**Background**
We build garden machines for a large garden-equipment manufacturer, which sells them under its own labels and reopens our price every year. Its customers with small and medium gardens want a robotic lawn mower that works unattended on battery power and returns to charge itself. We need 20,000 a year.

**Goals**
- Cut a strip 180 mm wide, with the rotor at 3,100 rpm.
- Let the owner set the cutting height without tools, over at least 35 to 55 mm, in at least five settings.
- Mow in regular passes rather than at random, at 0.3 m/s or more, and climb 20 degrees.
- Run 3.6 hours on a charge at a mean draw of 30 W.
- Notice obstacles both before and on contact.
- Cost no more than €210 ex works, with room for a 3 per cent cut each year. Bought parts should have more than one source.

**Constraints**
- At most 680 mm long, 450 mm wide and 290 mm high, and 11 kg with its battery. One person carries it with one hand.
- It lives outdoors in sun and rain, at 0 to 50 °C, and is hosed down: IP66.
- It keeps inside the boundary wire that the manufacturer already sells.
- It docks nose first on the manufacturer's existing station. The station's tongue is 56 mm wide and 12 mm thick, centred 98 mm above the ground, give or take 2 mm. It is tapered at its tip, floats 2 mm to either side, and supplies 4 A through its two side faces.
- Safety follows IEC 60335-2-107. The blades rest within 2 s of a stop command, a lift or a tilt, and fingers can't reach them from the sides.
- A stopped mower holds its place on a 20 degree slope.
- Blades and battery are changed with ordinary hand tools.

# The design

**What the slope asks of the wheels**

At the 11 kg limit the mower weighs 108 N. On 20 degrees, with a tenth of its weight as rolling resistance, it needs 108 × (0.34 + 0.1) = 48 N. On wheels of 105 mm radius that is 2.5 N m each. Long lugs are needed too: with 70 per cent of the weight on the driven wheels, the grip must reach 48 / (0.7 × 108 × 0.94) = 0.68.

**Two driven wheels, two castors**

A steered axle would add an actuator and couldn't turn on the spot at the end of each pass. Four driven wheels would double the dearest bought parts. So two rear wheels drive and steer by their speed difference, and two castors carry the nose.

Each wheel has a 42 mm brushless gearmotor rated at 3.5 N m, which covers the 2.5. At 191 degrees a second it gives 0.35 m/s. The 12 mm shaft runs in the gearbox and in a 6801 bearing in the motor flange. The tread's middle lies 38 mm outside that bearing, so the whole mower on one wheel bends the shaft to 108 × 38 / 170 = 24 N/mm², which is little for hardened steel.

The gearmotors lie on the axle line and the battery sits just behind it, low in the chassis, to load the driven wheels. The tyre has two rows of 16 lugs, 9 mm high.

**Blades that give way**

A rigid bar would meet a stone with the whole rotor behind it. Three small blades hang freely on a disc instead and swing back. At 3,100 rpm their tips run at 29 m/s, and each 2.6 g blade pulls on its screw with only 0.0026 × 0.073 × 325² = 20 N. The motor drives the disc directly; 0.18 N m at that speed is 58 W. A belt would add wear and another shaft to seal.

The spindle stands 160 mm ahead of the drive axle, about halfway to the castor axles, so the cut follows the mean of the ground under both. A shield covers the disc. On each side, eleven prongs reach 6 mm below the blades, with gaps of about 7 mm that let grass through.

**Setting the height for the price**

A powered height setting needs a motor, a driver and a position sensor. The price aim rules it out, so the owner turns a knob under a hatch. Its pinion turns a ring cam at half speed, and 300 degrees of knob move the cutter from 30 to 60 mm in seven settings.

The motor hangs in a cup that slides on six ribs. At the lowest cut 41 mm of the cup is still guided. The 0.4 mm of play across it then tilts the blade tips by 0.9 mm.

The cam's slope of 15 degrees may not hold by friction alone. The cutter, about 1.3 kg by estimate, turns the knob back with 12.75 N × 11.46 mm / 2 = 73 N mm. The ball detent holds at least 8.5 N × tan 30° × 21.6 mm = 106 N mm. A second ring closes the ramps into slots, so the cutter is also driven down and stays put when the mower is turned over.

**A closed chassis under a loose shell**

A single hull with a switched front bumper would feel only frontal hits and need moving seals. Instead, everything electrical except the sonars, stop switches and charging contacts sits in a sealed chassis of tub, lid, battery door and motor cup. The shell floats on four rubber posts. The guard stops it after 8 mm aft. The tyres stand about 50 mm outside the shell on each side and would meet an obstacle there unfelt. So the bumper has a hollow wing ahead of each tyre, which reaches 200 mm from the mower's middle and stands 22 mm clear of the lugs, or 14 mm with the shell pushed back. Two Hall sensors inside the lid read a magnet on the shell through the closed wall. Two ultrasonic sensors look ahead. When the nose is lifted, the castor stems drop up to 6 mm, and their magnets are read in the same way.

The lid closes on a soft silicone seal, squeezed from 3.8 to 3 mm by 14 screws. Lip seals close the three motor shafts, an O-ring the knob's shaft, and a bellows the gap round the sliding cup. Warming trapped air from 0 to 50 °C would raise its pressure by about 18.5 kPa and push on the lid's 0.12 m² with over 2 kN, so two membrane vents let it breathe.

The carrying handle is part of the tub. On the shell, it would hang the mower from the posts' snap sockets.

**Stopping, and staying stopped**

The red button swings on two arms, so it can't cock when it is pressed off centre. Two springs of 0.5 N/mm, compressed by 10 mm, ask for 10 N over their line at the start and 15 N at the end. The button opens two separate closed circuits, so a broken lead also reads as a stop. The controller brakes at once; half a second later a latch cuts all three drives and shorts their windings. Shorted windings alone would let the mower creep on the slope, by estimate at about 10 mm/s, and switched off it could run down. So each gearmotor has a brake behind it that a spring sets and current releases, and the latch cuts that current too. The controller releases each brake at 15 V and then holds it off at 7.5 V, which takes 1 W.

**Plastics for 20,000 a year**

At this volume, injection moulds pay for themselves by putting bosses, seats and ribs into each piece. A thermoformed shell would need them added by hand. The outer panels are ASA, 3 mm thick, for the sun. The tub is glass-filled PP with 3.5 mm walls; it costs less than nylon and takes up hardly any water, which matters along a seal 1.4 m long. Nylon is kept for loaded pieces such as forks, cup and flanges, and acetal for the cam.

Walls have about 0.7 degrees of draft, and faces where mould halves shut on each other lean 3.4 degrees. The cup's guide ribs have no draft, so that the play stays the same over the travel. Blades and charging contacts are stamped, and the blade hub is turned.

**Leads, docking and bought parts**

Two sprung leaves behind a slot in the nose press on the sides of the station's tongue. The blade motor's leads hang in loops that pay out as the cutter goes down. The shell's leads end in three M8 plugs on the lid. The stop plug is coded differently from the sonars' plugs. A satellite receiver under the plastic lid and an inertial sensor guide the passes, and two coils in the nose follow the wire. Bearings, clips, screws, M8 connectors and 18650 cells are standard sizes, which helps in yearly price talks.

**Building and servicing it**

The tub takes the contacts, cam, cutter, drives, castors and guard, then the boards. The prepared lid closes it. Battery and door follow from below, then disc and blades. The finished shell is plugged in and snapped onto its four balls, and the wheels go on last. For service, each blade comes off with one hexagon-socket screw, and the battery lies behind six door screws and a strap.

**Check against the brief**

- **Cut:** width met, 180 mm. The blade motor is wound to reach 3,100 rpm at 15 V, near the end of a charge, where an 18 V winding would leave only about 3,100 × 15 / 18 = 2,580. That raises its current from 4.2 to about 5 A. On a full pack, at 21 V, it could reach 4,340 rpm, so the controller holds it to 3,100 by its Hall sensors; holding the speed is to be tested.
- **Height:** met, 30 to 60 mm in seven settings, without tools. Whether the detent holds them over hard bumps is to be tested.
- **Speed and climb:** speed met at the motors' rated 18 V, where 40 rpm give 0.44 m/s; at 15 V, near the end of a charge, about 33 rpm should give 0.37 m/s, which is to be tested. Torque for 20 degrees is met, 3.5 N m against 2.5; grip on wet grass is to be tested.
- **Run time:** to be tested. The released wheel brakes take 2 W on top of the 30 W. On paper a new pack of 2.5 Ah cells then gives 18.5 V × 7.5 Ah / 32 W = 4.3 h; 2 Ah cells, in the same 18650 size, would give only 3.5 h. The margin goes in the cold and as the pack ages: below 6.2 Ah it misses 3.6 h. If an old or cold pack must last as long, which the manufacturer has yet to say, it needs larger cells.
- **Size and mass:** met as drawn, 612 × 402 × 259 mm against 680 × 450 × 290 and 10.2 kg against 11, with one handle; the wheel brakes and the bumper's wings make up 0.3 kg of it.
- **Regular passes, wire following and docking:** docking missed when the tongue sits off centre, otherwise to be tested. A plain satellite receiver errs by metres, so the inertial sensor's drift has to be worked out. The slot lets the tongue sit 5 mm off centre, where one leaf misses it: slot or leaves must change.
- **Obstacles:** missed on contact for what ends below 85 mm or hangs above 117 mm ahead of a tyre, and for what ends between 44 and 80 mm ahead of the front guard; otherwise to be tested. Between 85 and 117 mm the bumper's wings reach 200 mm to either side, past the tyres' 197 mm, so an obstacle there meets the floating shell first. What ends between 44 and 80 mm passes under the bumper's edge and meets the guard, which is fixed to the tub and feels nothing. The guard needs a sensor or the shell's float, and the wings have to cover more height. Whether the wings clear the station has to be checked, and whether the bumper's bonded edge stands repeated knocks on them is to be tested.
- **IP66 and 0 to 50 °C:** to be tested. Common 18650 cells take charge only up to 45 °C; the pack needs ones rated higher.
- **2 s stop and finger access:** finger access missed, the stop to be tested. At the highest cut the prongs end 54 mm above the ground and fingers fit under them, so prongs or skirts must reach lower. A lift by the tail can leave the castors loaded, so the inertial sensor's stop angle has to be set.
- **Holding on the slope:** brake torque met, also when switched off. Each brake's 0.04 N m at the motor gives 0.04 × 169 = 6.8 N m at the wheel, against 108 × 0.34 × 0.105 = 3.9 N m. That is the whole pull, because a mower standing askew loads one wheel with more than half of it. The tyres need a grip of 0.34 / (0.7 × 0.94) = 0.52 to stay put. With the nose downhill they carry less and need more: with the centre of mass 120 mm up, by estimate, and the castors touching 305 mm ahead, it is 0.34 / (0.7 × 0.94 - 0.34 × 120 / 305) = 0.65. On wet grass that is to be tested.
- **Hand tools:** met.
- **Price:** not costed; quotes that show €210 and the yearly 3 per cent are needed before release. The hand-set height, the PP tub and the standard bought parts serve it; the brakes and the larger cells work against it.
- **Second sources:** open for the gearmotors, the blade motor, the battery pack, the satellite receiver, the display and the ultrasonic sensors; the standard sizes have them.

One more trade-off: the cut ends 111 mm inside the mower's width, so lawn edges along walls need trimming.

design.py (build123d, millimetres) builds the pieces and their assembly, and ends with product, the parts list, where each made piece names the folder of its shop programs. Its other words: bodies: what moves as one, the first standing still; joins: how the copies of a body hold; joints: a tree, each at 0 in the pose drawn; holds_by: the pair that keeps a setting, or hand, or load; lifted: off the floor for this move; flexible: thin and springy; stops: copies that meet at the end of a range; couples: gears, screws, belts and cables; followers: pushed along until they touch; rolls: how it runs on the floor; springs: their two ends; cables: drawn only; order: each copy with the way it comes from, and how far; show: about six seconds of the product at work; along: threaded on before the wire is fixed; slings: cloth or cord fast to two bodies; in_place: wound, tied or threaded where it sits; yearly: how many are made in a year; spec: the ratings, loads, sizes and flows of such a product; drives: what moves each axis. Part 1 of 4:

FILE: design.py
"""Robotic lawn mower with a 180 mm cut. z is up, the origin lies under the drive axle, the nose points to -x."""
import functools
import math

from build123d import *


# ---- Mouldings in general
SKIN = 3  # wall of the outer panels
WALL = 3.5  # wall of the chassis
DRAFT = 0.012  # 0.7 degrees
SHUT_OFF = 0.06  # 3.4 degrees, where the halves of a mould shut on each other
SKIN_R, WALL_R, ROOT_R = SKIN / 2, WALL / 2, 0.8  # inside corners between walls, and the roots of ribs and bosses
BOSS_D, PILOT_D, SCREW_HOLE = 8.5, 3.1, 4.4  # for 3.9 mm thread-forming screws
SMALL_BOSS_D, SMALL_PILOT_D, SMALL_HOLE = 6, 2.3, 3.2  # for 2.9 mm thread-forming screws
SIDES = (-1, 1)  # left, right

# ---- Shell: corners of its facets, right half
BROW = (-390, 147.8, 181)  # front corner of the roof
RIDGE = (-46, 109, 259)
HAUNCH = (112, 147.2, 230)  # rear corner of the side facet
SIDE_Y, SEAM_Z = 148.6, 113  # the side wall where it meets the bumper
NOSE_TOP = [(-452, 0), (-438, 45), (-422, 85), (-407, 116), (-398, 133), (-393, 142), (-390, 147.8), (-387, 153)]
NOSE_FOOT = [(-443, 0), (-436, 45), (-426, 86), (-415, 118), (-400, 137), (-374, 146), (-338, 148.6), (-300, 150.5)]
SEAM = [(-480, SEAM_Z), (-338, SEAM_Z), (-70, 123)]  # x, z of the line between shell and bumper
ARCH = [(-97, 78), (-83, 204), (55, 217.5), (70, 185), (106, 160)]  # x, z of the wheel opening
SHELL_END_Z, SEAM_GAP = 240, 0.4  # the seam between side wall and deck rises to here from the arch's end, and leans by SHUT_OFF
SCOOP = [(-227, 74), (-90, 89), (-90, 109), (-227, 119)]
SCOOP_RISE = 0.02
SONAR_AT, SONAR_D = (-90, 99, 229), 10  # transducers look forward out of the scoops
HATCH_FRONT, HATCH_REAR, HATCH_Y, HATCH_GAP, HATCH_LEDGE, HATCH_CORNER = -260, -7, 65, 5, 7, 4
CATCH_AT, CATCH_GAP = (-52, 48, 248.2), 0.4  # two pairs of magnets keep the hatch shut with about 9 N at its grip
HINGE_DEPTH, HATCH_OPEN, HINGE_PIN_D, HINGE_PIN_L = 16, 85, 6, 55
HINGE_Y, HINGE_SCREW_X = 75, -6.6  # the screw whose washer keeps each pin in its saddle
LEDGE_X, HATCH_RIM, HATCH_RIBS, RIB_DEPTH, FINGER_NOTCH = -165, 9.5, (26, 40, 53), 11.5, (18, 50)
DECK_SCREWS = [(-24, 94, 238), (38, 117, 227), (88, 127, 218)]  # right half
DECK_OPENING = [(-60, 58), (-36, 58), (-36, 80), (-12, 80), (-8, 102), (120, 119)]

# ---- Bumper, arch trims, deck, stop button
BUMPER_FOOT = [(-480, 80), (-320, 80), (-70, 86.5)]  # x, z of its lower edge
BUMPER_PLAN = [(-443.6, 0), (-437, 45), (-428, 88), (-419, 121), (-405, 141), (-376, 148), (-338, 149.2), (-300, 151.1)]  # at z = 70
BUMPER_LAP, LAP_PLAY, LAP_END = 8, 0.15, -124
BUMPER_WING, WING_TOP, WING_R = [(-182, 134), (-142, 200), (-127, 200), (-127, 134)], 117, 5  # plan of the right wing, ahead of the tyre
BUMPER_SCREW, BLOCK_H, TAB_T = (-421.5, 68, SEAM_Z), 13.5, 3.5  # two screws at the nose keep a bump from peeling the bonded lap
SLOT_Y, SLOT_Z, SLOT_BACK, SLOT_LINING = 33, (89, 107), -432, 2.5
TRIM_FOOT = [(-125, 85), (-95, 85), (-81, 202), (110, 222), (111, 229.5), (-108, 208)]  # x, z on the side wall
TRIM_CREST = [(-101, 86), (-95.3, 86), (-81.3, 202.3), (109.5, 222.3), (110, 227.5), (-86, 207)]
TRIM_PROUD, TRIM_WALL = 5, 1.9
TAIL = [(90, 147), (106, 147), (113, 139), (137, 84), (160, 0)]  # plan of the deck's rear edge
TAIL_FOOT = 132
RECESS_RIM, RECESS_FOOT, RECESS_END = (HATCH_REAR, 88), (15, 79, 239), (124, 116)
BUTTON = [(31, 50), (70, 50), (81, 41)]  # right half in plan
BUTTON_X, BUTTON_TOP, BUTTON_BEVEL = 56, 242, 4
BUTTON_FLANGE_Z, BUTTON_SWING, BUTTON_SPRING_Y = 222, 5, 38  # it swings about the line x = 0 in its flange's plane
TRUNNION_D, TRUNNION_END, ARM_Y, SKID_X = 5, 57, (47.8, 50.8), (40, 66)
CARRIER_Z, CARRIER_T, CARRIER, CARRIER_SCREWS = 212, 3, [(-6, 69), (72, 69)], [(10, 62), (BUTTON_X, 62)]  # right half
CARRIER_RIBS, CARRIER_RIB_H, LEAD_FORK_X, STOP_LEAD_D = (20, 35, 48.5, 64), 8, 9, 1.8
MICRO_AT, MICRO, MICRO_FOOT, MICRO_PITCH = (42, 23, 219), (19.8, 10.2, 6.4), 2.9, 9.5  # the right one of two subminiature microswitches
LEVER_HINGE, LEVER, LEVER_REST, LEVER_RANGE = (-8.6, 7.6), (30, 0.3, 3.6), 10, (2, 12.5)  # its contact opens at 5 degrees, and the button takes it to 3
SPRING_D, SPRING_WIRE, SPRING_FITTED, SPRING_FREE = 12, 0.8, 19, 29

# ---- Drive wheels, in their own frame: z outward from the tread's inner edge
AXLE_Z, WHEEL_Y, TREAD_W = 105, 157, 40
TREAD_R, RIM_R, LUGS, LUG_TURN = 96, 91.5, 16, 2
LUG_ROOT, LUG_TIP, LUG_LENGTH, LUG_CHAMFER = 7, 2.6, 19, 3.5
COVER_R, COVER_FLAT_R, COVER_RISE = 87.6, 65, 2.5
PINWHEEL_T, PINWHEEL_R, PINWHEEL_TURN, PINWHEEL_EYE = 1.8, 76, -2, 15
PINWHEEL_EDGE = [(75.5, -7.5), (59, -48), (46, -52), (13, -53.5), (9.5, -57)]  # one of five vanes
PINWHEEL_WINDOW = [(-6.5, -14.5), (28, -18), (62, -18.5), (48, -43.5), (8, -44), (2, -41), (-3.5, -28)]
WEB_Z, HUB_Z, SHAFT_D, SHAFT_FLATS = 20, -2, 12, 10
WHEEL_RIBS, RIB_Z, WHEEL_R = 10, 2, 1.3  # the ribs, their edge, and the radius in the corners of their pockets

# ---- Castors
CASTOR_X, CASTOR_Y, CASTOR_R, CASTOR_W, CASTOR_CROWN = -321, 80, 38, 56, 3
TRAIL, CASTOR_DROP, STEM_D, STEM_Z, STEM_TOP = 16, 6, 9.95, 80, 131
CROWN_Z, FORK_TOP, FORK_GAP, FORK_LEG, AXLE_D = 80, 91, CASTOR_W + 2.6, 4, 8
HOUSING_TOP, HOUSING_SCREW, TOWER_D, BUSH, BUSH_BORE = 119, (-28, 14), 19, (12, 7, 18, 1), 10.06  # the bushes sit in a 12 H7 bore

# ---- Front guard with its comb
GUARD_TOP = [(-420.5, 0), (-415.5, 84), (-402.4, 117.2), (-381.2, 137.4), (-352, 142.6)]  # stops the bumper after 8 mm aft or 2.8 mm sideways
GUARD_KNEE = [(-420, 0), (-415, 84), (-402, 117), (-381, 137), (-352, 142.2)]
GUARD_FOOT = [(-404, 0), (-399, 84), (-389, 112), (-373, 133), (-352, 141.9)]
GUARD_KNEE_Z, GUARD_FOOT_Z = 64, 44
GUARD_NOTCH = (37, 86)  # half width and floor of the way for the station's tongue
GUARD_END = [(-356, GUARD_FOOT_Z), (-352, GUARD_FOOT_Z), (-163, 49), (-150, 55), (-139, 70), (-134, 96)]  # x, z of its lower edge
GUARD_SCREWS = [(-351, 108), (-250, 108), (-160, 108)]  # right half
COMB_TEETH, COMB_PITCH, COMB_W = 10, 18.8, 7
COMB_TOOTH = [(7, 53), (-6, 53), (-12, 63), (-5, 72), (-5, 74), (2, 74)]  # x from the guard's face, z

# ---- Chassis tub and lid
TUB = [(-400, 76), (-356, 122), (82, 122), (120, 56)]  # right half at the rim
TUB_R, RIM_Z, FLOOR_Z, SUMP_Z = 14, 143, 95, 51
SUMP_X, POD_X, POD_Y, VENT_AT, VENT_D = -52, -110, 102, (-98, 61), 9
SEAL_W, SEAL_DEPTH, SEAL_H, SEAL_TAPER, RIM_W = 4.6, 3, 3.8, 0.2, 7  # the seal is silicone of 30 Shore A
RIM_SCREWS = [(-410.5, 45), (-335, 132.5), (-235, 132.5), (-140, 132.5), (-50, 132.5), (52, 132.5), (130.5, 32)]
EAR = [(-5, -12), (5, -5), (5, 5), (-5, 12)]  # round each rim screw, x outward
SIDE_STOP = (-113, 144.3)  # leaves the shell 1 mm of side play ahead of each tyre
HANDLE_Y, HANDLE_X, HANDLE_Z, HANDLE_WALL = 52, (137.5, 153), (125.5, 104, 88), 4  # step and lip; top, lip's edge and cheeks' foot
MOTOR_Y, MOTOR_PORT_D, MOTOR_SCREW_PITCH = 134, 48, 50
BAY_X, BAY_Y, BAY_TOP, BAY_LEDGE_Y, BAY_LEDGE_Z = (31, 95), 51, 132, 68, 60
DOOR_SCREWS = [(20, 0), (106, 0), (36, -79), (36, 79), (88, -79), (88, 79)]
STRAP_SCREW_Y, STRAP_W, STRAP_T, GASKET_T, GASKET_SQUEEZED = 61, 20, 1.2, 3, 2  # the gasket is closed-cell EPDM sponge
BATTERY, BATTERY_LEAD, BATTERY_PLUG = (60, 98, 70), (84, 28), (9, 13, 10)  # 5S3P of 18650 cells
FORK_X, CABLE_FORKS = -200, [(-87.5, -73.5, 144), (105.5, 112.5, 119)]  # sides and floor of each slot
MAIN_BOARD, MAIN_BOARD_AT, BOARD_T = (120, 150), (20, 0, 146), 1.6
MAIN_SCREWS = [(-54, 66), (18, 42), (54, 42)]  # right half, from the board's middle
WIRE_BOARD, WIRE_BOARD_AT, WIRE_SCREW_Y = (40, 200), (CASTOR_X - 6, 0, 135.5), 45
CONTACT_Y, CONTACT_Z, CONTACT_W, CONTACT_T, CONTACT_REACH, CONTACT_HOLE = 19, 105, 11, 0.6, 22, 4.3
CONTACT_PAD_W, CONTACT_NECK = 28, 7
CONTACT_SEAT = (8.4, 1.15)  # for a 5 x 1.5 O-ring
LID_FRONT_Z, LID_REAR_Z, LID_STEP_X, TOWER_Z = 160, 187, -238, 207
TOWER, LID_GATE = [(-208, 56), (-44, 56)], (-188, -137.5)
POSTS = [(-275, 98, LID_FRONT_Z), (66, 90, LID_REAR_Z)]  # right half
BUFFER_D, BUFFER_H, BALL_D, BALL_RISE, SOCKET_D, SOCKET_H = 20, 20, 10, 13, 15, 13
HALL_BOARD, HALL_SCREW_Y, HALL_OFFSET, HALL_POCKET, BUMP_X, BUMP_PAD_Z, MAGNET_CLEAR = (22, 40), 15.5, 2.5, 1.5, -362, 165, 1
DISPLAY_BOARD, DISPLAY_X, DISPLAY_DROP, DISPLAY_SCREWS = (76, 80), -164, 9, (33, 35)
WINDOW, WINDOW_X, KEY_X, KEY_PITCH, KEYS, KEY_D = (30, 56), -178, -146, 15, 4, 9
GNSS_AT, GNSS_SCREW_X, GNSS_DROP = (-130, 86), 18.5, 7
PORTS, PORT_D, PORT_WALL = [(-54, -95), (-54, 95), (-26, 0)], 10.2, 2  # M8 sockets for the left and right sonar and the stop button
SOCKETS = {  # on the main board, from its middle
    "left motor": (-52, -42), "blade motor": (-52, -10), "blade halls": (-52, 10), "right motor": (-52, 42), "battery": (42, 24), "charge": (36, 66),
    "wire": (-30, -68), "bump": (-7, -68), "left sonar": (10, -68), "stop": (30, -68), "display": (-28, 68), "gnss": (-4, 68), "right sonar": (14, 68)}
WIRE_SOCKET, DISPLAY_SOCKET, HALL_SOCKET = (14, -22), (32, 12), (5, 0)  # each from its board's middle
DISPLAY_HEADER_X = -12

# ---- Cutter and height setting
SPINDLE_X, CUT_D, CUT_LOW, CUT_HIGH, CUT = -160, 180, 30, 60, 50  # CUT: the height that is set
BLADE_L, BLADE_W, BLADE_T, BLADE_PIVOT, BLADE_HOLE = 35, 18, 0.6, 9, 6.2
BLADE_PITCH_R = CUT_D / 2 - BLADE_L + BLADE_PIVOT
DISC_R, DISC_Z, HUB_D, HUB_TOP, HUB_BOSS_D, HUB_SCREW_R, SPINDLE_D = 75, 4, 40, 14, 18, 14.5, 8  # heights from the blades
SHIELD_R, CUP_Z, CUP_R, CUP_TOP, CUP_PIN_Z, CUP_PIN_D, CUP_PIN_END = 98, 22, 39.5, 121, 110, 8, 53
PRONG_W, PRONG_FOOT, PRONG_ANGLES = 10, -6, range(40, 141, 10)  # on each side of the shield
SHIELD_SCREW_R, BLADE_MOTOR_D, BLADE_MOTOR_L, BLADE_MOTOR_SCREW_R = 33, 52, 66, 19.5
WELL_R, WELL_Z, GUIDE_R, GUIDE_Z, GUIDE_RIBS, GUIDE_PLAY = 66, 118, 43.6, (110, 176), 6, 0.2
MODULE, CAM_TEETH, PINION_TEETH, GEAR_W, GEAR_Z = 2, 54, 27, 7, WELL_Z + WALL
CAM_SWEEP, CAM_RUN_OUT, CAM_R, CAM_GATE_R, CAM_KEEPER_R, CAM_KEEPERS = 150, 8, (44, 47.2), 49.5, 60.8, (60, 180, 300)
RING_Z, RING_T, RING_R, RING_POST, SLOT_PLAY = 175, 6, (43.4, 47.6), (47.8, 161), 0.4
RING_SEAT_Z, RING_EYE_D, RING_RECESS_D = RING_Z + 3, 8.6, 5.9  # its screws are sunk, to pass under the motor's leads
KNOB_X = SPINDLE_X + MODULE * (CAM_TEETH + PINION_TEETH) / 2
KNOB_D, KNOB_H, KNOB_SHAFT_D, KNOB_GAP, DETENTS, DETENT_R = 46, 22, 11, 0.6, 7, 21.6
PLUNGER_D, PLUNGER_L, PLUNGER_COLLAR = 10, 13, (11, 1.5)
KNOB_SWEEP = CAM_SWEEP * CAM_TEETH / PINION_TEETH
CAM_LEAD = (CUT_HIGH - CUT_LOW) / CAM_SWEEP  # mm a degree
KNOB_SET = (CUT - CUT_LOW) / (CUT_HIGH - CUT_LOW) * KNOB_SWEEP


# ---------------------------------------------------------------- shapes that many pieces share
def both(half):
    """A closed outline from its right half, which runs from nose to tail."""
    return [(x, -y) for x, y in half] + [(x, y) for x, y in reversed(half) if y]


def pair(points):
    """Each point on the left and on the right."""
    return [(p[0], s * p[1], *p[2:]) for p in points for s in SIDES]


def polar(r, degrees, centre=(0, 0)):
    return centre[0] + r * math.cos(math.radians(degrees)), centre[1] + r * math.sin(math.radians(degrees))


def oblong(x0, x1, y0, y1):
    return [(x0, y0), (x1, y0), (x1, y1), (x0, y1)]


def outline(points, z, grow=0, r=0):
    """A polygon at height z, grown all round, with corners of radius r before growing."""
    corners = [Vector(x, y, z) for x, y in points]
    if sum(a.cross(b).Z for a, b in zip(corners, corners[1:] + corners[:1])) < 0:
        corners.reverse()
    bends = []
    for a, b, c in zip(corners[-1:] + corners[:-1], corners, corners[1:] + corners[:1]):
        u, v = (b - a).normalized(), (c - b).normalized()
        m, n = Vector(u.Y, -u.X), Vector(v.Y, -v.X)
        mitre, turn = (m + n) / (1 + m.dot(n)), math.copysign(r, u.cross(v).Z)
        centre = b - mitre * turn
        bends.append([centre + w * (turn + grow) for w in (m, mitre.normalized(), n)] if r else [b + mitre * grow])
    edges = []
    for bend, following in zip(bends, bends[1:] + bends[:1]):
        if r:
            edges.append(Edge.make_three_point_arc(*bend))
        edges.append(Edge.make_line(bend[-1], following[0]))
    return Wire(edges)


def prism(points, z0, z1, grow=0, slope=-DRAFT, r=0):
    """A drafted prism: the outline holds at z0, and grows by slope for each mm toward z1."""
    return Solid.make_loft([outline(points, z0, grow, r), outline(points, z1, grow + slope * abs(z1 - z0), r)], ruled=True)


def profile_face(profile, y=0):
    """An upright face through corners (x, z); a third number is that corner's radius."""
    face = Face(Wire.make_polygon([(x, y, z) for x, z, *_ in profile]))
    for x, z, r in (corner for corner in profile if len(corner) > 2):
        face = face.fillet_2d(r, [face.vertices().sort_by_distance((x, y, z))[0]])
    return face


def edges_on(shape, plane):
    """The edges that lie in a plane, or at a height."""
    plane = plane if isinstance(plane, Plane) else Plane.XY.offset(plane)
    return [edge for edge in shape.edges() if all(plane.contains(edge @ t, 0.001) for t in (0, 0.4, 1))]


def rounded(solid, plane, r):
    """A solid whose edges in that plane, or at that height, are rounded."""
    return solid.fillet(r, edges_on(solid, plane))


def flared(solid, plane, r):
    """The part of a solid that hangs under a plane, with a radius at its root."""
    wall = Solid.make_box(2000, 2000, 1).moved(plane.location * Location((-1000, -1000, 0)))
    hanging = solid.split(plane, Keep.BOTTOM)
    joined = wall.fuse(hanging)
    return joined.fillet(r, new_edges(wall, combined=joined).filter_by(lambda edge: plane.contains(edge @ 0.5, 0.001))).split(plane, Keep.BOTTOM)


def across(profile, y0=-300, y1=300):
    """A side profile of (x, z), drawn across the mower."""
    return Solid.extrude(profile_face(profile, y0), (0, y1 - y0, 0))


def turned(profile, at=(0, 0)):
    """A profile of (r, z), revolved about the upright through at."""
    return Solid.revolve(profile_face(profile), 360, Axis.Z).moved(Location((at[0], at[1], 0)))


def post(at, z0, z1, d, slope=-DRAFT):
    """A round post or hole: d across at z0, with its draft toward z1."""
    return turned([(0, z0), (d / 2, z0), (d / 2 + slope * abs(z1 - z0), z1), (0, z1)], at)


def bore(at, z0, z1, d):
    return post(at, z0, z1, d, 0)


def boss(at, face, root, d=BOSS_D):
    """A screw boss from its seating face to the wall that it stands on."""
    return post(at, face, root, d, DRAFT)


def pilot(at, face, floor, d=PILOT_D):
    """A cored hole for a thread-forming screw, with a lead-in."""
    way = math.copysign(1, floor - face)
    return turned([(0, face), (d / 2 + 0.4, face), (d / 2, face + way * 0.5), (d / 2 - 0.01 * (abs(floor - face) - 0.5), floor), (0, floor)], at)


def below(profile):
    """All that lies under a line of (x, z)."""
    return across([(profile[0][0], -100), *profile, (profile[-1][0], -100)])


def raised(profile, by):
    return [(x, z + by) for x, z in profile]


def facet(a, b, c, out):
    """The plane through three corners, its normal on the side of out."""
    normal = (Vector(b) - Vector(a)).cross(Vector(c) - Vector(a)).normalized()
    return Plane(a, z_dir=normal * math.copysign(1, normal.dot(Vector(out))))


def flip(point, side=-1):
    return point[0], side * point[1], point[2]


def carved(planes, inset=0, z=(60, 300)):
    """The solid behind a set of planes."""
    block = Solid.make_box(760, 500, z[1] - z[0], Plane((-520, -250, z[0])))
    for plane in planes:
        block = block.split(plane.offset(-inset), Keep.BOTTOM)
    return block


def facing(at, way, x_dir=None):
    """A place whose z axis points along way."""
    return Plane(at, x_dir=x_dir or ((0, 1, 0) if abs(way[0]) > 0.9 else (1, 0, 0)), z_dir=way).location


def outward(points):
    """A place at each point and its mirror image, with x toward the nose, the tail or the side, whichever it lies beyond."""
    return [Location((x, y, z), (0, 0, 180 if x < TUB[0][0] else 0 if x > TUB[-1][0] else math.copysign(90, y))) for x, y, z in pair(points)]


UP, DOWN, FORWARD = (0, 0, 1), (0, 0, -1), (-1, 0, 0)


# ---------------------------------------------------------------- shell, hatch, deck, bumper
ROOF = facet(BROW, flip(BROW), RIDGE, UP)
DECK = facet(RIDGE, flip(RIDGE), HAUNCH, UP)
CHEEKS = [facet(flip(BROW, s), flip(RIDGE, s), flip(HAUNCH, s), UP) for s in SIDES]
FLANKS = [Plane((0, s * SIDE_Y, SEAM_Z), x_dir=(1, 0, 0), z_dir=(0, s, DRAFT)) for s in SIDES]


def height(plane, x, y=0):
    n, o = plane.z_dir, plane.origin
    return o.Z - (n.X * (x - o.X) + n.Y * (y - o.Y)) / n.Z


ROOF_WAY = (Vector(RIDGE[0], 0, RIDGE[2]) - Vector(BROW[0], 0, BROW[2])).normalized()
HINGE_BACK = HINGE_DEPTH * math.tan(math.radians(HATCH_OPEN / 2))  # the open hatch leans on the front edge of its opening
HINGE = Vector(HATCH_FRONT, 0, height(ROOF, HATCH_FRONT)) + ROOF_WAY * HINGE_BACK - ROOF.z_dir * HINGE_DEPTH
SADDLE_Z = HINGE.Z - HINGE_PIN_D / 2 - 0.1
SOCKET_TOP = [z + BUFFER_H + BALL_RISE + 7 for _, _, z in POSTS]
MAGNET_D, SMALL_MAGNET_D, MAGNET_H, BUMP_Z = 8, 6, 3, BUMP_PAD_Z + MAGNET_CLEAR
CATCHES, CATCH_D, BUMPER_PLACES = pair([CATCH_AT]), SMALL_MAGNET_D + 3.6, outward([BUMPER_SCREW])


def ahead(curve, z, inset):
    """The outline of what lies ahead of a nose curve."""
    points = [Vector(x, y, z) for x, y in curve]
    ways = [(b - a).normalized() for a, b in zip(points[:1] + points[:-1], points[1:] + points[-1:])]
    points = [p + Vector(w.Y, -w.X * bool(p.Y)) * inset for p, w in zip(points, ways)]
    halves = [Edge.make_spline([(p.X, s * p.Y, z) for p in points], parameters=list(range(len(points)))) for s in SIDES]
    end = points[-1]
    frame = [(end.X, -end.Y, z), (end.X, -260, z), (-530, -260, z), (-530, 260, z), (end.X, 260, z), (end.X, end.Y, z)]
    return Wire([*halves, *(Edge.make_line(a, b) for a, b in zip(frame, frame[1:]))])


def nose_air(inset):
    """All that lies ahead of the overhanging nose."""
    def level(z):
        shares = [(z - SEAM_Z) / (height(ROOF, x) - SEAM_Z) for x, _ in NOSE_TOP]
        return [(a[0] + (b[0] - a[0]) * f, a[1] + (b[1] - a[1]) * f) for a, b, f in zip(NOSE_FOOT, NOSE_TOP, shares)]
    return Solid.make_loft([ahead(level(z), z, inset) for z in (SEAM_Z - 2, BROW[2] + 3)], ruled=True)


@functools.cache
def band(inset):
    """The bumper's drafted body."""
    share = (140 - 70) / (SEAM_Z - 70)
    top = [(a[0] + (b[0] - a[0]) * share, a[1] + (b[1] - a[1]) * share) for a, b in zip(BUMPER_PLAN, NOSE_FOOT)]
    return carved(FLANKS, inset, (72, 138)).cut(Solid.make_loft([ahead(BUMPER_PLAN, 70, inset), ahead(top, 140, inset)], ruled=True))


def scoop(side, inset):
    (x0, _), top = SCOOP[0], height(ROOF, SCOOP[0][0])
    plan = [(x, side * y) for x, y in [(x0 - 14, SCOOP[0][1] - 1.5), *SCOOP[1:3], (x0 - 14, SCOOP[3][1] + 1)]]
    hollow, floor = prism(plan, 270, 205, inset + 0.4), Plane((x0, 0, top - inset), z_dir=(-SCOOP_RISE, 0, 1))
    if inset == SKIN:
        return flared(hollow, ROOF.offset(-SKIN), SKIN_R).split(floor, Keep.TOP)
    return rounded(hollow.split(floor, Keep.TOP), floor, ROOT_R)


def hatch_ledge(inset):
    """The room over the ledge for the hatch's rim; its ends lean, as the halves of the mould shut on each other there."""
    levels = [outline(oblong(LEDGE_X - 6 + d * SHUT_OFF, RIDGE[0] + 8.5 - d * SHUT_OFF, d * DRAFT - HATCH_Y, HATCH_Y - d * DRAFT), 262 - d, inset + 0.65) for d in (-6, 72)]
    hollow, floor = Solid.make_loft(levels, ruled=True), ROOF.offset(-HATCH_RIM - 0.1 - inset)
    if inset == SKIN:
        return flared(hollow, ROOF.offset(-SKIN), SKIN_R).split(floor, Keep.TOP)
    return rounded(hollow.split(floor, Keep.TOP), floor, ROOT_R)


def crease(a, b, x0, x1):
    """What a radius adds to the inside corner under two facets, from x0 to x1."""
    wedge = carved([a, b, -Plane.YZ.offset(x0), Plane.YZ.offset(x1)])
    return wedge.cut(wedge.fillet(SKIN_R, [edge for edge in edges_on(wedge, a) if b.contains(edge @ 0.5, 0.001)]))


def deck_plan(rear):
    lean = (HAUNCH[1] - RIDGE[1]) / (HAUNCH[0] - RIDGE[0])
    return both([RIDGE[:2], (rear, RIDGE[1] + lean * (rear - RIDGE[0]) - 0.6)])


@functools.cache
def shell_body(inset):
    """The shell as one solid, so far under its outer face. The inner face has the radii between its walls."""
    ledge, inner = DECK.offset(-SKIN - 0.1 - inset), inset == SKIN
    with BuildPart() as body:
        shoulders = [Plane((SEAM[1][0] + 2, s * SIDE_Y, SEAM_Z), z_dir=(-DRAFT, s, DRAFT)) for s in SIDES if inset]  # draft for the nose's lifter
        add(carved([ROOF, *FLANKS], inset, (SEAM_Z - 1, 300)))
        add(nose_air(inset), mode=Mode.SUBTRACT)
        if inner:
            fillet([edge for edge in edges_on(body.part, ROOF.offset(-SKIN)) if edge.geom_type != GeomType.LINE], SKIN_R)
        for plane in (DECK, *CHEEKS, *shoulders):
            split(bisect_by=plane.offset(-inset), keep=Keep.BOTTOM)
        add([*(scoop(s, inset) for s in SIDES), hatch_ledge(inset)], mode=Mode.SUBTRACT)
        seat = prism(deck_plan(125), 262, 200, inset).split(ledge, Keep.TOP)  # ledge for the deck
        add(seat if inset else rounded(seat, ledge, ROOT_R), mode=Mode.SUBTRACT)
        cups = [post(p, p[2] - inset, 262, BOSS_D + 1.5 + 2 * inset, DRAFT) for p in pair(DECK_SCREWS)]
        add([flared(cup, ledge, ROOT_R) for cup in cups] if inner else cups, mode=Mode.SUBTRACT)
        if inner:
            rear = HAUNCH[0] - 22  # the radii end short of the corner in which the facets meet
            for cheek, flank in zip(CHEEKS, FLANKS):
                for wall, x0, x1 in ((ROOF.offset(-SKIN), BROW[0], RIDGE[0]), (ledge, RIDGE[0] - SKIN, rear), (flank.offset(-SKIN), BROW[0] + 20, rear)):
                    add(crease(cheek.offset(-SKIN), wall, x0, x1), mode=Mode.SUBTRACT)
    return body.part


def under_shell():
    """All that lies under the shell's lower edge or behind it."""
    return [across([(-480, -100), *SEAM, (-70, -100)]), behind_arch()]


def shell_end(z, gap=0):
    """x, z of the seam between the shell's side wall and the deck, or so far behind it."""
    x, foot = ARCH[-1]
    return x + gap - SHUT_OFF * (z - foot), z


def behind_arch():
    return across([(ARCH[0][0] - 20, -100), *ARCH, shell_end(SHELL_END_Z), (300, SHELL_END_Z), (300, -100)])


def socket_boss(at, top, root):
    """The tube that holds a post's rubber socket."""
    r, mouth = SOCKET_D / 2, top - SOCKET_H
    return turned([(r + 0.4, mouth), (r + 2.2, mouth), (r + 2.5, root), (r - 1.3, root), (r - 1.1, top), (r - 0.125, top), (r, mouth + 0.5)], at)


def make_shell():
    with BuildPart() as shell:
        add(shell_body(0))
        add(shell_body(SKIN), mode=Mode.SUBTRACT)
        add(under_shell(), mode=Mode.SUBTRACT)
        inner, (x, y, seat) = HATCH_Y - HATCH_LEDGE, CATCH_AT
        tongue = [(x - 13, inner), (x - 6.5, y - 7), (x + 6.5, y - 7), (x + 11, inner)]  # carries a magnet of the hatch's catch
        opening = [(HATCH_FRONT, HATCH_Y), (LEDGE_X, HATCH_Y), (LEDGE_X + 6, inner), *tongue, *DECK_OPENING[1:]]
        middle = ROOF.offset(-HATCH_RIM - SKIN / 2)
        add([part for p in CATCHES for part in (boss(p, seat, seat - 5, CATCH_D).split(middle, Keep.TOP), boss(p, seat - 5, seat, CATCH_D).split(middle, Keep.BOTTOM))])
        block = prism([(-4.2, -4), (14, -4.3), (14, 4.3), (-4.2, 4)], 0, BLOCK_H + 1, slope=0, r=2.5) & below([(-5, BLOCK_H), (15, BLOCK_H + 0.4)])
        add([block.moved(place) & shell_body(SKIN / 2) for place in BUMPER_PLACES])  # for the bumper's screws
        inside = [socket_boss(p, SOCKET_TOP[0], 212) for p in pair(POSTS[:1])]
        inside.append(boss((BUMP_X, 0), BUMP_Z, 192, MAGNET_D + 3.6))  # carries the bump magnet
        inside += [boss(p, SADDLE_Z, 218, BOSS_D - 1) for p in pair([(HINGE.X + HINGE_SCREW_X, HINGE_Y)])]
        inside += [prism(oblong(x - 0.7, x + 0.7, -w, w), height(ROOF, x) - 11, 215, slope=DRAFT) for x, w in ((-296, 112), (-326, 118))]
        add([flared(part, ROOF.offset(-SKIN), ROOT_R) for part in inside])
        x0, x1, y = HATCH_FRONT - 24, LEDGE_X + 20, HATCH_Y + 0.75
        edge = [(x0 - 2, height(ROOF, x0) - 4.5), (HINGE.X - 11, SADDLE_Z), (HINGE.X + 14, SADDLE_Z), (x1 + 2, height(ROOF, x1) - HATCH_RIM - 2)]
        flanges = [prism(oblong(x0, x1, s * y, s * (y + SKIN)), SADDLE_Z, 246, slope=0.009) for s in SIDES]  # along the opening, with saddles for the hinge pins
        add([flared(flange, ROOF.offset(-SKIN), ROOT_R).cut(below(edge), hatch_ledge(0)) for flange in flanges])
        add(prism(both(opening), 190, 265, slope=0), mode=Mode.SUBTRACT)
        holes = [bore(p, 205, p[2] + 1, SCREW_HOLE) for p in pair(DECK_SCREWS)]
        holes += [bore((BUMP_X, 0), BUMP_Z, BUMP_Z + MAGNET_H, MAGNET_D + 0.15), post((BUMP_X, 0), BUMP_Z + 1, 184, MAGNET_D - 1.4)]
        holes += [part for p in CATCHES for part in (boss(p, seat, seat + 3, CATCH_D + 1.5), bore(p, seat, seat - MAGNET_H, SMALL_MAGNET_D + 0.15))]
        holes += [part.moved(place) for place in BUMPER_PLACES for part in (pilot((0, 0), 0, BLOCK_H - 2.5), prism(oblong(3.6, 5.8, -2.2, 2.2), 0, BLOCK_H - 2.5, r=0.6))]
        for s in SIDES:
            half = HINGE_PIN_D / 2 + 0.1
            holes += [prism(oblong(HINGE.X - half, HINGE.X + half, s * HATCH_Y, s * (HINGE_Y + 6)), HINGE.Z + half, SADDLE_Z - 1, slope=DRAFT),
                      pilot((HINGE.X + HINGE_SCREW_X, s * HINGE_Y), SADDLE_Z, SADDLE_Z + 14.5), sonar_hole(s)]
        add(holes, mode=Mode.SUBTRACT)
    return shell.part


def sonar_hole(side):
    return bore((0, 0), -6, 3, SONAR_D).moved(facing(flip(SONAR_AT, side), FORWARD))


def slab(plane, top, bottom, plan):
    """The part of a plan's prism between two depths under a plane."""
    return prism(plan, 180, 280, slope=0).split(plane.offset(-top), Keep.BOTTOM).split(plane.offset(-bottom), Keep.TOP)


HATCH_HALF = HATCH_Y - 0.5
PIN_Y = HATCH_RIBS[0] - 2.5  # the inner end of a hinge pin
GRIP_PEGS = pair([(RIDGE[0] - 13, 34)])


def hatch_web(y0, y1, depth, *corners):
    """A web under the hatch, round the hinge; from the first of corners (x) to the last it has its depth."""
    r, under, rim, end = HINGE_PIN_D / 2 + 4, ROOF.offset(-2), ROOF.offset(-depth), corners[-1]
    with BuildSketch(Plane.XZ) as web:
        with BuildLine():
            nose, heel = (polar(r, a, (HINGE.X, HINGE.Z)) for a in (184, 290))
            Polyline(heel, *((x, height(rim, x)) for x in corners), (end + 0.5, height(under, end)), (nose[0] - 1.5, height(under, nose[0])), nose)
            RadiusArc(nose, heel, -r)
        make_face()
    return extrude(web.sketch, amount=HATCH_Y, both=True, mode=Mode.PRIVATE) & prism(oblong(HATCH_FRONT, 0, y0, y1), RIDGE[2], 185, slope=-0.009)


def make_hatch():
    front, side = HATCH_FRONT + HATCH_GAP, HATCH_HALF - 0.05
    with BuildPart() as hatch:
        add(slab(ROOF, 0, SKIN - 0.1, oblong(front - 1, RIDGE[0], -HATCH_Y, HATCH_Y)) & prism(oblong(front, 0, -HATCH_HALF, HATCH_HALF), 180, 280, slope=0, r=HATCH_CORNER))
        for s in SIDES:  # the rim and the ribs: each ends in an eye on the hinge pin
            add([hatch_web(s * (side - 3.3), s * side, HATCH_RIM, LEDGE_X - 2, RIDGE[0] - 4), *(hatch_web(s * y - 1.45, s * y + 1.45, RIB_DEPTH, HINGE.X + 18, RIDGE[0] - 26) for y in HATCH_RIBS)])
        fillet([edge for edge in edges_on(hatch.part, ROOF.offset(0.1 - SKIN)) if edge.bounding_box().size.X > HATCH_Y and abs(edge.center().Y) < side - 1], ROOT_R)
        rib = prism(oblong(HINGE.X + 1, HINGE.X + 4, -HATCH_RIBS[0], HATCH_RIBS[0]), 262, 195, slope=-0.009)  # backs the line on which the open hatch leans
        add(rib.split(ROOF.offset(-1), Keep.BOTTOM).split(ROOF.offset(-HINGE_DEPTH), Keep.TOP))
        for s in SIDES:
            add(hatch_web(s * (side - 5.4), s * side, HATCH_RIM, HINGE.X + 17))
            add(bore((0, 0), PIN_Y, HATCH_Y, HINGE_PIN_D).moved(facing(HINGE, (0, s, 0))), mode=Mode.SUBTRACT)
        add([post(p, height(ROOF, p[0]) - 2, height(ROOF, p[0]) - 7, 3.6) for p in GRIP_PEGS])
    return hatch.part


def make_hatch_grip():
    """The black end of the hatch, past the ridge; its tab is welded to the pegs under the hatch, and carries the catch's magnets."""
    tab, face = HATCH_Y - HATCH_LEDGE - 3, CATCH_AT[2] + CATCH_GAP
    with BuildPart() as grip:
        add(slab(DECK, 0, SKIN - 0.1, oblong(RIDGE[0], HATCH_REAR - 0.5, -HATCH_HALF, HATCH_HALF)))
        add(slab(ROOF, SKIN - 0.1, SKIN + 2.2, oblong(RIDGE[0] - 20, RIDGE[0] + 7, -tab, tab)).split(DECK.offset(-1), Keep.BOTTOM))
        add([boss(p, face, RIDGE[2], CATCH_D).split(ROOF.offset(-SKIN - 1), Keep.BOTTOM) for p in CATCHES])
        add([bore(p, 240, 260, 3.8) for p in GRIP_PEGS] + [bore(p, face, face + MAGNET_H, SMALL_MAGNET_D + 0.15) for p in CATCHES], mode=Mode.SUBTRACT)
    return grip.part


def bumper_notches():
    """What lies over the bumper's screw tabs, and over the lining of its window."""
    over_tabs = [prism(oblong(-5.5, 14, -5.5, 5.5), 0, BUMPER_LAP + 5, slope=SHUT_OFF).moved(place) for place in BUMPER_PLACES]
    return over_tabs, prism(oblong(-470, SLOT_BACK, -SLOT_Y - SLOT_LINING, SLOT_Y + SLOT_LINING), SEAM_Z - SKIN, SEAM_Z + 20, slope=SHUT_OFF)


def behind_lap():
    """All that lies behind the leaning end of the bumper's lap."""
    return across([(LAP_END + 20 * SHUT_OFF, SEAM_Z), (LAP_END - 30 * SHUT_OFF, SEAM_Z + 50), (0, SEAM_Z + 50), (0, SEAM_Z)])


def bumper_wing(side, inset):
    """A wing ahead of a tyre as one solid, so far inside its outer face; its root lies inside the bumper."""
    return prism([(x, side * y) for x, y in BUMPER_WING], 75, WING_TOP - inset, -inset, r=WING_R)


def make_bumper():
    lap, (over_tabs, over_lining), wide = SKIN + LAP_PLAY, bumper_notches(), SLOT_Y + SLOT_LINING
    kept = [prism(oblong(-5.5, 14, -5.5, 5.5), 0, -TAB_T, r=2).moved(place) for place in BUMPER_PLACES]  # screw tabs
    kept.append(prism(oblong(-470, SLOT_BACK, -wide, wide), SEAM_Z - SKIN, SLOT_Z[0] - SLOT_LINING, r=2))  # the window's lining
    with BuildPart() as bumper:
        add(band(0).intersect(below(SEAM)))
        add([bumper_wing(s, 0) for s in SIDES])
        add(band(lap).intersect(below(raised(SEAM, BUMPER_LAP))))  # the lap behind the shell's edge
        add((band(SKIN) & below(raised(SEAM, -SKIN))).cut(*kept), mode=Mode.SUBTRACT)
        add([band(lap + 2.2).cut(*kept), below(BUMPER_FOOT), behind_arch()], mode=Mode.SUBTRACT)
        add(band(SKIN) & behind_lap(), mode=Mode.SUBTRACT)  # passes the tub's side stops
        add([*over_tabs, over_lining.cut(below(SEAM)), nose_slot()], mode=Mode.SUBTRACT)
        add([post((0, 0), -TAB_T, 0, SCREW_HOLE, DRAFT).moved(place) for place in BUMPER_PLACES], mode=Mode.SUBTRACT)
        add([bumper_wing(s, SKIN) & prism(oblong(-190, -100, s * (SIDE_Y + 0.2), s * 210), 74, WING_TOP) for s in SIDES], mode=Mode.SUBTRACT)  # the wings are open below
    return bumper.part


def nose_slot():
    """The window for the charging station's tongue, flared outward."""
    window = prism(oblong(-SLOT_Y, SLOT_Y, *SLOT_Z), -SLOT_BACK - 1, 446, -1, 0.2, r=3)
    return window.moved(facing((0, 0, 0), FORWARD, (0, -1, 0)))


def trim_body(inset):
    """The arch trim as one solid on the left flank's plane: x along the mower, y up, z outward."""
    foot, crest = (raised(points, -SEAM_Z) for points in (TRIM_FOOT, TRIM_CREST))
    return Solid.make_loft([outline(foot, 0, -inset), outline(foot, 1, -inset - 0.02), outline(crest, TRIM_PROUD - inset, -inset)], ruled=True)


def make_arch_trim_left():
    with BuildPart() as trim:
        add(trim_body(0))
        add(trim_body(TRIM_WALL) & trim_body(0).moved(Location((0, 0, -TRIM_WALL))), mode=Mode.SUBTRACT)
        (x0, z0), (x1, z1), (x2, z2) = raised(ARCH[:3], -SEAM_Z)
        lean, rise = (x1 - x0) / (z1 - z0), (z2 - z1) / (x2 - x1)
        lip = [(x0 + 12 * lean + 0.1, z0 + 12), (x1 + 0.1, z1 - 0.1), (x2 - 4, z2 - 4 * rise - 0.1), (x2 - 4, z2 - 4 * rise - 1.3), (x1 + 1.1, z1 - 1.2), (x0 + 12 * lean + 1.1, z0 + 12)]
        add(prism(lip, 0.5, -2.5, slope=0))  # locates it on the edge of the arch
    return trim.part


def make_arch_trim_right():
    with BuildPart() as trim:
        add(mirror(make_arch_trim_left(), Plane.XZ, mode=Mode.PRIVATE))
    return trim.part


RECESS_CORNER, RECESS_TIP = ((x, y, height(DECK, x)) for x, y in (RECESS_RIM, RECESS_END))
RECESS_FLOOR = facet(RECESS_FOOT, flip(RECESS_FOOT), RECESS_TIP, DOWN)
SADDLE_Y, SADDLE_R = (ARM_Y[1] + 0.3, ARM_Y[1] + 2.1), TRUNNION_D / 2 + 0.12


def tail_outline(z, inset):
    points = [Vector(x - inset * (k > 0), y - inset * (k < 3), z) for k, (x, y) in enumerate(TAIL)]
    points[1:3] = [p + Vector(0.55, 0.6 * k) * inset for k, p in enumerate(points[1:3])]
    edges = []
    for s in SIDES:
        a, b, c, d, e = (Vector(flip(tuple(p), s)) for p in points)
        edges += [Edge.make_line(Vector(-60, a.Y, z), b), Edge.make_line(b, c), Edge.make_three_point_arc(c, d, e)]
    return Wire([*edges, Edge.make_line((-60, -points[0].Y, z), (-60, points[0].Y, z))])


@functools.cache
def deck_body(inset):
    """The deck with its tail wall as one solid, so far under its outer face."""
    low = TAIL_FOOT - bool(inset)
    with BuildPart() as body:
        add(Solid.make_loft([tail_outline(z, inset + DRAFT * (z - HAUNCH[2])) for z in (low, 270)], ruled=True).split(DECK.offset(-inset), Keep.BOTTOM))
        if inset == SKIN:
            fillet(edges_on(body.part, DECK.offset(-SKIN)), SKIN_R)
        walls = [facet(flip(RECESS_CORNER, s), flip(RECESS_FOOT, s), flip(RECESS_TIP, s), DOWN) for s in SIDES]
        add(carved([RECESS_FLOOR, facet(RECESS_CORNER, flip(RECESS_CORNER), RECESS_FOOT, DOWN), *walls], -inset), mode=Mode.SUBTRACT)
    return body.part


def deck_room():
    """What the shell leaves free for the deck: over its ledge, inside its opening and behind its rear edge."""
    underside = DECK.offset(-SKIN - 0.05)
    plate = rounded(prism(deck_plan(125), 262, 200, -0.25).split(underside, Keep.TOP), underside, ROOT_R)
    behind = across([shell_end(120, SEAM_GAP), shell_end(SHELL_END_Z, SEAM_GAP), (200, SHELL_END_Z), (200, 120)])
    return plate.fuse(behind, prism(both([(HATCH_REAR - 3, 79), (-6, 100), (120, 117)]), 200, 262, slope=0))


def make_deck():
    with BuildPart() as deck:
        add(deck_body(0))
        add(deck_body(SKIN), mode=Mode.SUBTRACT)
        add(deck_room(), mode=Mode.INTERSECT)
        add(prism(oblong(-70, HATCH_REAR, -HATCH_Y, HATCH_Y), 230, 270, slope=0), mode=Mode.SUBTRACT)  # the hatch's grip lies here
        reach, wide = FINGER_NOTCH
        add(prism(oblong(HATCH_REAR - 9, HATCH_REAR + reach, -wide / 2, wide / 2), 230, 270, slope=0, r=5), mode=Mode.SUBTRACT)  # lets fingers under the grip
        collar = BUTTON_FLANGE_Z + 2
        add([socket_boss(p, SOCKET_TOP[1], 245) & deck_body(SKIN / 2) for p in pair(POSTS[1:])])
        fillet(deck.edges(Select.NEW), ROOT_R)
        inside = [boss(p, p[2], 258) for p in pair(DECK_SCREWS)] + [boss(p, CARRIER_Z, 250) for p in pair(CARRIER_SCREWS[:1])]
        inside += [prism(oblong(-6, 6, s * SADDLE_Y[0], s * SADDLE_Y[1]), BUTTON_FLANGE_Z - 4, 256, slope=0.009) for s in SIDES]  # saddles for the button's trunnions
        well = both([BUTTON[0], *((x + 1, y) for x, y in BUTTON[1:])])  # the button swings aft as it goes down
        add([part & deck_body(SKIN / 2) for part in inside])
        ceiling = -RECESS_FLOOR.offset(SKIN)
        add([flared(part, ceiling, ROOT_R) for part in (prism(well, collar, 245, 2.5, DRAFT, r=3), *(boss(p, CARRIER_Z, 250) for p in pair(CARRIER_SCREWS[1:])))])
        holes = [pilot(p, p[2], height(DECK, p[0]) - 2.6) for p in pair(DECK_SCREWS)]
        holes += [pilot(p, CARRIER_Z, height(RECESS_FLOOR, p[0]) - 2.6) for p in pair(CARRIER_SCREWS)]
        holes.append(prism(oblong(-SADDLE_R, SADDLE_R, -TRUNNION_END, TRUNNION_END), BUTTON_FLANGE_Z + SADDLE_R, CARRIER_Z, slope=DRAFT))
        add([*holes, prism(well, collar - 1, 246, 0.45, DRAFT, r=3)], mode=Mode.SUBTRACT)
    return deck.part


def button_body(inset):
    foot, shoulder = BUTTON_FLANGE_Z - bool(inset), BUTTON_TOP - BUTTON_BEVEL
    levels = [(foot, -inset), (shoulder - 0.4 * inset, -inset - 0.2), (BUTTON_TOP - inset, -BUTTON_BEVEL - 0.4 * inset)]
    return Solid.make_loft([outline(both(BUTTON), z, grow, r=5) for z, grow in levels], ruled=True)


LEVER_PAD_Z = MICRO_AT[2] + LEVER_HINGE[1] + polar(LEVER[0], LEVER_REST)[1] + LEVER[1] / 2
MICRO_SCREWS = pair([(MICRO_AT[0], MICRO_AT[1] + s * MICRO_PITCH / 2, MICRO_AT[2]) for s in SIDES])


def skid_z(x):
    """The line on the button that lands flat on the carrier."""
    swing = math.radians(BUTTON_SWING)
    return BUTTON_FLANGE_Z + (x * math.sin(swing) + CARRIER_Z - BUTTON_FLANGE_Z) / math.cos(swing)


def make_stop_button():
    """It swings on two arms, so it goes down without cocking wherever it is pressed."""
    wall, z, r, eye = 2.4, BUTTON_FLANGE_Z, TRUNNION_D / 2, TRUNNION_D / 2 + 2
    with BuildPart() as button:
        add([button_body(0), prism(both(BUTTON), z, z + 2, 2.2, 0, r=5)])
        add(button_body(wall), mode=Mode.SUBTRACT)
        add(prism(oblong(MICRO_AT[0] - 0.8, MICRO_AT[0] + 0.8, -6, 6), LEVER_PAD_Z, BUTTON_TOP - 1, slope=DRAFT))  # works both switches
        seat = CARRIER_Z + SPRING_FITTED
        for s in SIDES:  # spring seats, arms with their skids, and trunnions
            add(turned([(3.2, BUTTON_TOP - 1), (3.4, seat - 4), (4.8, seat - 4), (5, seat), (6.2, seat), (6.3, BUTTON_TOP - 1)], (BUTTON_X, s * BUTTON_SPRING_Y)))
            sides = [s * y for y in ARM_Y]
            add(prism(oblong(-eye, SKID_X[1], *sides), z, CARRIER_Z).cut(below([(-eye - 1, z - eye), *((x, skid_z(x)) for x in (SKID_X[0], SKID_X[1] + 1))])))
            add(prism(oblong(-eye, BUTTON[0][0] + 3, *sides), z, z + eye + 1) & below([(-eye - 1, z + eye), (8, z + eye), (24, z + 1.8), (40, z + 1.8)]))
            add(turned([(0, ARM_Y[0] + 1), (r, ARM_Y[0] + 1), (r, TRUNNION_END - 0.6), (r - 1.2, TRUNNION_END), (0, TRUNNION_END)]).moved(facing((0, 0, z), (0, s, 0))))
    return button.part


def micro_pilots(start=0):
    """The holes for the switches' screws, from so far before their seat; on the carrier, whose face is z = 0."""
    return [bore((0, 0), -start, 7.6, 1.75).moved(facing((x + MICRO[2] / 2, y, z - CARRIER_Z), (1, 0, 0))) for x, y, z in MICRO_SCREWS]


def make_button_carrier():
    """The plate under the stop button: it closes the saddles, seats the springs, carries the switches and ends the travel."""
    seat, half = MICRO_AT[0] + MICRO[2] / 2, CARRIER[0][1]
    with BuildPart() as carrier:
        add(prism(both(CARRIER), -CARRIER_T, 0, r=8))
        add([prism(oblong(x - 1, x + 1, 2 - half, half - 2), -CARRIER_T, -CARRIER_T - CARRIER_RIB_H) for x in CARRIER_RIBS])
        add([prism(oblong(seat + 0.05, seat + 8.8, y - 2.1, y + 2.1), z - CARRIER_Z + 2.3, 0, slope=0.009) for _, y, z in MICRO_SCREWS])
        for s in SIDES:
            add(turned([(3, 0), (5, 0), (4.7, 5), (3.2, 5)], (BUTTON_X, s * BUTTON_SPRING_Y)))
            add(prism(oblong(-3, 3, s * (SADDLE_Y[1] + 0.3), s * (TRUNNION_END - 1)), 0, BUTTON_FLANGE_Z - SADDLE_R - CARRIER_Z))
            add(prism(oblong(LEAD_FORK_X - 1, LEAD_FORK_X + 1, s * (STOP_LEAD_D + 0.1), s * 6), 0, 6))  # grips the switches' leads
        add([*micro_pilots(1), *(bore(p, -CARRIER_T, 0, SCREW_HOLE) for p in pair(CARRIER_SCREWS))], mode=Mode.SUBTRACT)
    return carrier.part


def make_button_spring():
    with BuildPart() as spring:
        with BuildSketch():
            Circle(SPRING_D / 2)
            Circle(SPRING_D / 2 - SPRING_WIRE, mode=Mode.SUBTRACT)
        extrude(amount=SPRING_FITTED)
    return spring.part


def make_post_socket():
    """The rubber socket that snaps over a post's ball, centred on the ball."""
    r = SOCKET_D / 2 - 0.05
    with BuildPart() as socket:
        add(turned([(5.6, 7 - SOCKET_H), (r, 7 - SOCKET_H), (r - 0.125, 6.7), (r - 0.4, 7), (5, 7), (3.6, 4.4), (3.6, 0), (4.4, -2), (4.4, -3.4)]))
        Sphere(BALL_D / 2, mode=Mode.SUBTRACT)
    return socket.part


# ---------------------------------------------------------------- front guard
def guard_joint(z):
    """Where bow and skirts meet: the line leans, as the halves of the mould shut on each other there."""
    return GUARD_TOP[-1][0] - SHUT_OFF * (FLOOR_Z - z)

def bow(inset):
    """The guard's round front as one solid."""
    wires = []
    for curve, z in ((GUARD_FOOT, GUARD_FOOT_Z), (GUARD_KNEE, GUARD_KNEE_Z), (GUARD_TOP, FLOOR_Z)):
        half = [(x + inset * a, y - inset * b) for (x, y), a, b in zip(curve, (1.1, 1.1, 0.9, 0.45, 0), (0, 0.1, 0.6, 0.95, 1))]
        half[-1] = guard_joint(z), half[-1][1]
        tip, (ax, ay), *_, (dx, dy) = half
        edges = [Edge.make_three_point_arc((ax, -ay, z), (*tip, z), (ax, ay, z)), Edge.make_line((dx, -dy, z), (dx, dy, z))]
        edges += [Edge.make_spline([(x, s * y, z) for x, y in half[1:]], [(0.12, s, 0), (1, 0.02 * s, 0)]) for s in SIDES]
        wires.append(Wire(edges))
    return Solid.make_loft(wires, ruled=True)


def guard_notch():
    half, floor = GUARD_NOTCH
    return prism(oblong(-600, TUB[0][0] - 10, -half, half), floor, FLOOR_Z + 1, slope=0.1)


def make_guard():
    joint, top = GUARD_TOP[-1]
    with BuildPart() as guard:
        add(bow(0))
        for k in range(COMB_TEETH):
            y = (k - (COMB_TEETH - 1) / 2) * COMB_PITCH
            face = GUARD_KNEE[0][0] + 6 + (GUARD_KNEE[1][0] - GUARD_KNEE[0][0]) * (y / GUARD_KNEE[1][1]) ** 2
            tooth = across([(face + x, z) for x, z in COMB_TOOTH], y - COMB_W, y + COMB_W)
            add(tooth.intersect(prism([(face + 9, y - COMB_W / 2), (face + 9, y + COMB_W / 2), (face - 13, y + 2), (face - 13, y - 2)], 40, 80, slope=0)))
        add([bow(SKIN), guard_notch()], mode=Mode.SUBTRACT)
        drop, thin = FLOOR_Z - GUARD_FOOT_Z, top - GUARD_FOOT[-1][1]
        for s in SIDES:  # side skirts, each with a shelf under the tub
            section = [(top, FLOOR_Z), (top - thin, FLOOR_Z - drop), (top - thin - 2.5, FLOOR_Z - drop), (top - 3.7, FLOOR_Z - SKIN, SKIN_R), (116, FLOOR_Z - SKIN), (116, FLOOR_Z)]
            skirt = across([(s * y, *rest) for y, *rest in section], -GUARD_END[-1][0], 10 - joint).rotate(Axis.Z, 90)
            add(skirt.split(Plane((joint, 0, FLOOR_Z), z_dir=(1, 0, -SHUT_OFF)), Keep.TOP).cut(below(GUARD_END)))
        add([prism(oblong(x - 9, x + 9, y - math.copysign(6, y), y + math.copysign(14, y)), FLOOR_Z, FLOOR_Z - SKIN, r=4) for x, y in pair(GUARD_SCREWS)])
        add([bore(p, FLOOR_Z - 5, FLOOR_Z + 1, SCREW_HOLE) for p in pair(GUARD_SCREWS)], mode=Mode.SUBTRACT)
    return guard.part


# ---------------------------------------------------------------- drive wheels
RIM_W_OUT = TREAD_W - 3  # the tread's lip covers the rim's outer edge
RIM_IN = RIM_R - WALL
BEAD_Z = RIM_W_OUT - 6
BEAD_TOP = BEAD_Z + 0.5


def rim_outside():
    return [(RIM_R - 0.3, 0), (RIM_R, WEB_Z - 1.5), (RIM_R + 1.2, WEB_Z - 1.2), (RIM_R + 1.2, WEB_Z + 1.2), (RIM_R, WEB_Z + 1.5), (RIM_R - 0.3, RIM_W_OUT)]


def window_edge(z):
    """Radius and height on the leaning inner edge of a catch's window."""
    return RIM_IN - 2.8 + SHUT_OFF * (z - WEB_Z), z


CATCH_WINDOW_W = 21
CATCH_WINDOW = [window_edge(WEB_Z - 2), (RIM_IN + 0.84, WEB_Z - 2), (RIM_IN + 0.52, BEAD_Z + 0.8), window_edge(BEAD_Z + 0.8)]


def catch_arcs(profile, half, width=None):
    """Five short arcs of a profile, between the wheel's ribs; given a width at the web, their ends lean."""
    arc = Solid.revolve(profile_face(profile), 2 * half, Axis.Z)
    arc = arc.rotate(Axis.Z, -half)
    if width:
        lean = [(s * (width / 2 - SHUT_OFF * (z - WEB_Z)), z) for s, z in ((1, 0), (1, RIM_W_OUT), (-1, RIM_W_OUT), (-1, 0))]
        arc &= across(lean).rotate(Axis.Z, 90)
    return [arc.rotate(Axis.Z, 18 + 72 * k) for k in range(5)]


def shaft_section(play):
    with BuildSketch() as section:
        Circle(SHAFT_D / 2 + play)
        Rectangle(2 * SHAFT_D, SHAFT_FLATS + 2 * play, mode=Mode.INTERSECT)
    return section.sketch


def make_wheel():
    face = WEB_Z + WALL
    catch = [(RIM_IN + 1, BEAD_Z + 1), (RIM_IN - 0.1, BEAD_Z + 1), (RIM_IN - 0.1, BEAD_Z + 2.6), (RIM_IN + 0.6, BEAD_Z + 5.4), (RIM_IN + 1, BEAD_Z + 5.4)]
    with BuildPart() as wheel:
        add(turned([*rim_outside(), (RIM_IN + 0.55, RIM_W_OUT), (RIM_IN + 0.4, face, WHEEL_R), (0, face), (0, HUB_Z), (9.2, HUB_Z), (9.5, WEB_Z), (RIM_IN + 0.85, WEB_Z), (RIM_IN + 1.2, 0)]))
        add(turned([(44, WEB_Z), (44.2, RIB_Z), (46.2, RIB_Z), (46.4, WEB_Z)]))
        rib = prism(oblong(8, RIM_IN + 1.6, -1.25, 1.25), WEB_Z + 1, RIB_Z)
        add([rib.rotate(Axis.Z, 360 * k / WHEEL_RIBS) for k in range(WHEEL_RIBS)])
        pockets = [edge for floor in wheel.faces().filter_by(Plane.XY).filter_by_position(Axis.Z, WEB_Z - 0.1, WEB_Z + 0.1) for edge in floor.edges()]
        corners = [edge for edge in wheel.edges() if sorted(round(v.Z, 2) for v in edge.vertices()) == [RIB_Z, WEB_Z]]
        fillet(pockets + corners, WHEEL_R)
        add(catch_arcs(catch, 6))  # hold the cover's bead, each over a window in the web
        add(catch_arcs(CATCH_WINDOW, 10, CATCH_WINDOW_W), mode=Mode.SUBTRACT)
        extrude(shaft_section(0.05).moved(Location((0, 0, HUB_Z))), amount=face - HUB_Z, mode=Mode.SUBTRACT)
        add(post((0, 0), HUB_Z, HUB_Z + 0.5, SHAFT_D + 1.1, -1).intersect(prism(oblong(-8, 8, -5.5, 5.5), HUB_Z, 0, slope=0)), mode=Mode.SUBTRACT)
    return wheel.part


def make_tread():
    def lug(z0, z1):
        plan = [(TREAD_R - 1, -LUG_ROOT / 2), (AXLE_Z - 0.1, -LUG_TIP / 2), (AXLE_Z - 0.1, LUG_TIP / 2), (TREAD_R - 1, LUG_ROOT / 2)]
        return prism(plan, z0, z1, slope=-0.01)

    def chamfered(end):
        """All under a line that falls from the tread's face at z = end to the lugs' tips."""
        return below([(0, end), (TREAD_R + 0.5, end), (AXLE_Z + 1, end - LUG_CHAMFER)])
    middle = LUG_LENGTH + 1
    outer = lug(TREAD_W - middle, TREAD_W) & chamfered(TREAD_W)
    inner = lug(middle, 0).fuse(lug(middle, middle + LUG_CHAMFER + 1) & chamfered(middle + LUG_CHAMFER))
    with BuildPart() as tread:
        add(turned([*rim_outside(), (RIM_IN + 0.55, RIM_W_OUT), (RIM_IN + 0.6, TREAD_W), (TREAD_R - 0.8, TREAD_W), (TREAD_R, TREAD_W - 0.8), (TREAD_R + 0.3, WEB_Z), (TREAD_R, 0)]))
        add([outer.rotate(Axis.Z, 360 * k / LUGS) for k in range(LUGS)])
        add([inner.rotate(Axis.Z, 360 * (k + 0.5) / LUGS) for k in range(LUGS)])
    return tread.part


COVER_FACE = TREAD_W + COVER_RISE - 0.3


def cover_dish(lift):
    """The cover's outer face, as a line from the axis outward."""
    return [(0, COVER_FACE + lift), (COVER_FLAT_R, COVER_FACE + lift), (COVER_R, COVER_FACE - COVER_RISE - 1 + lift)]
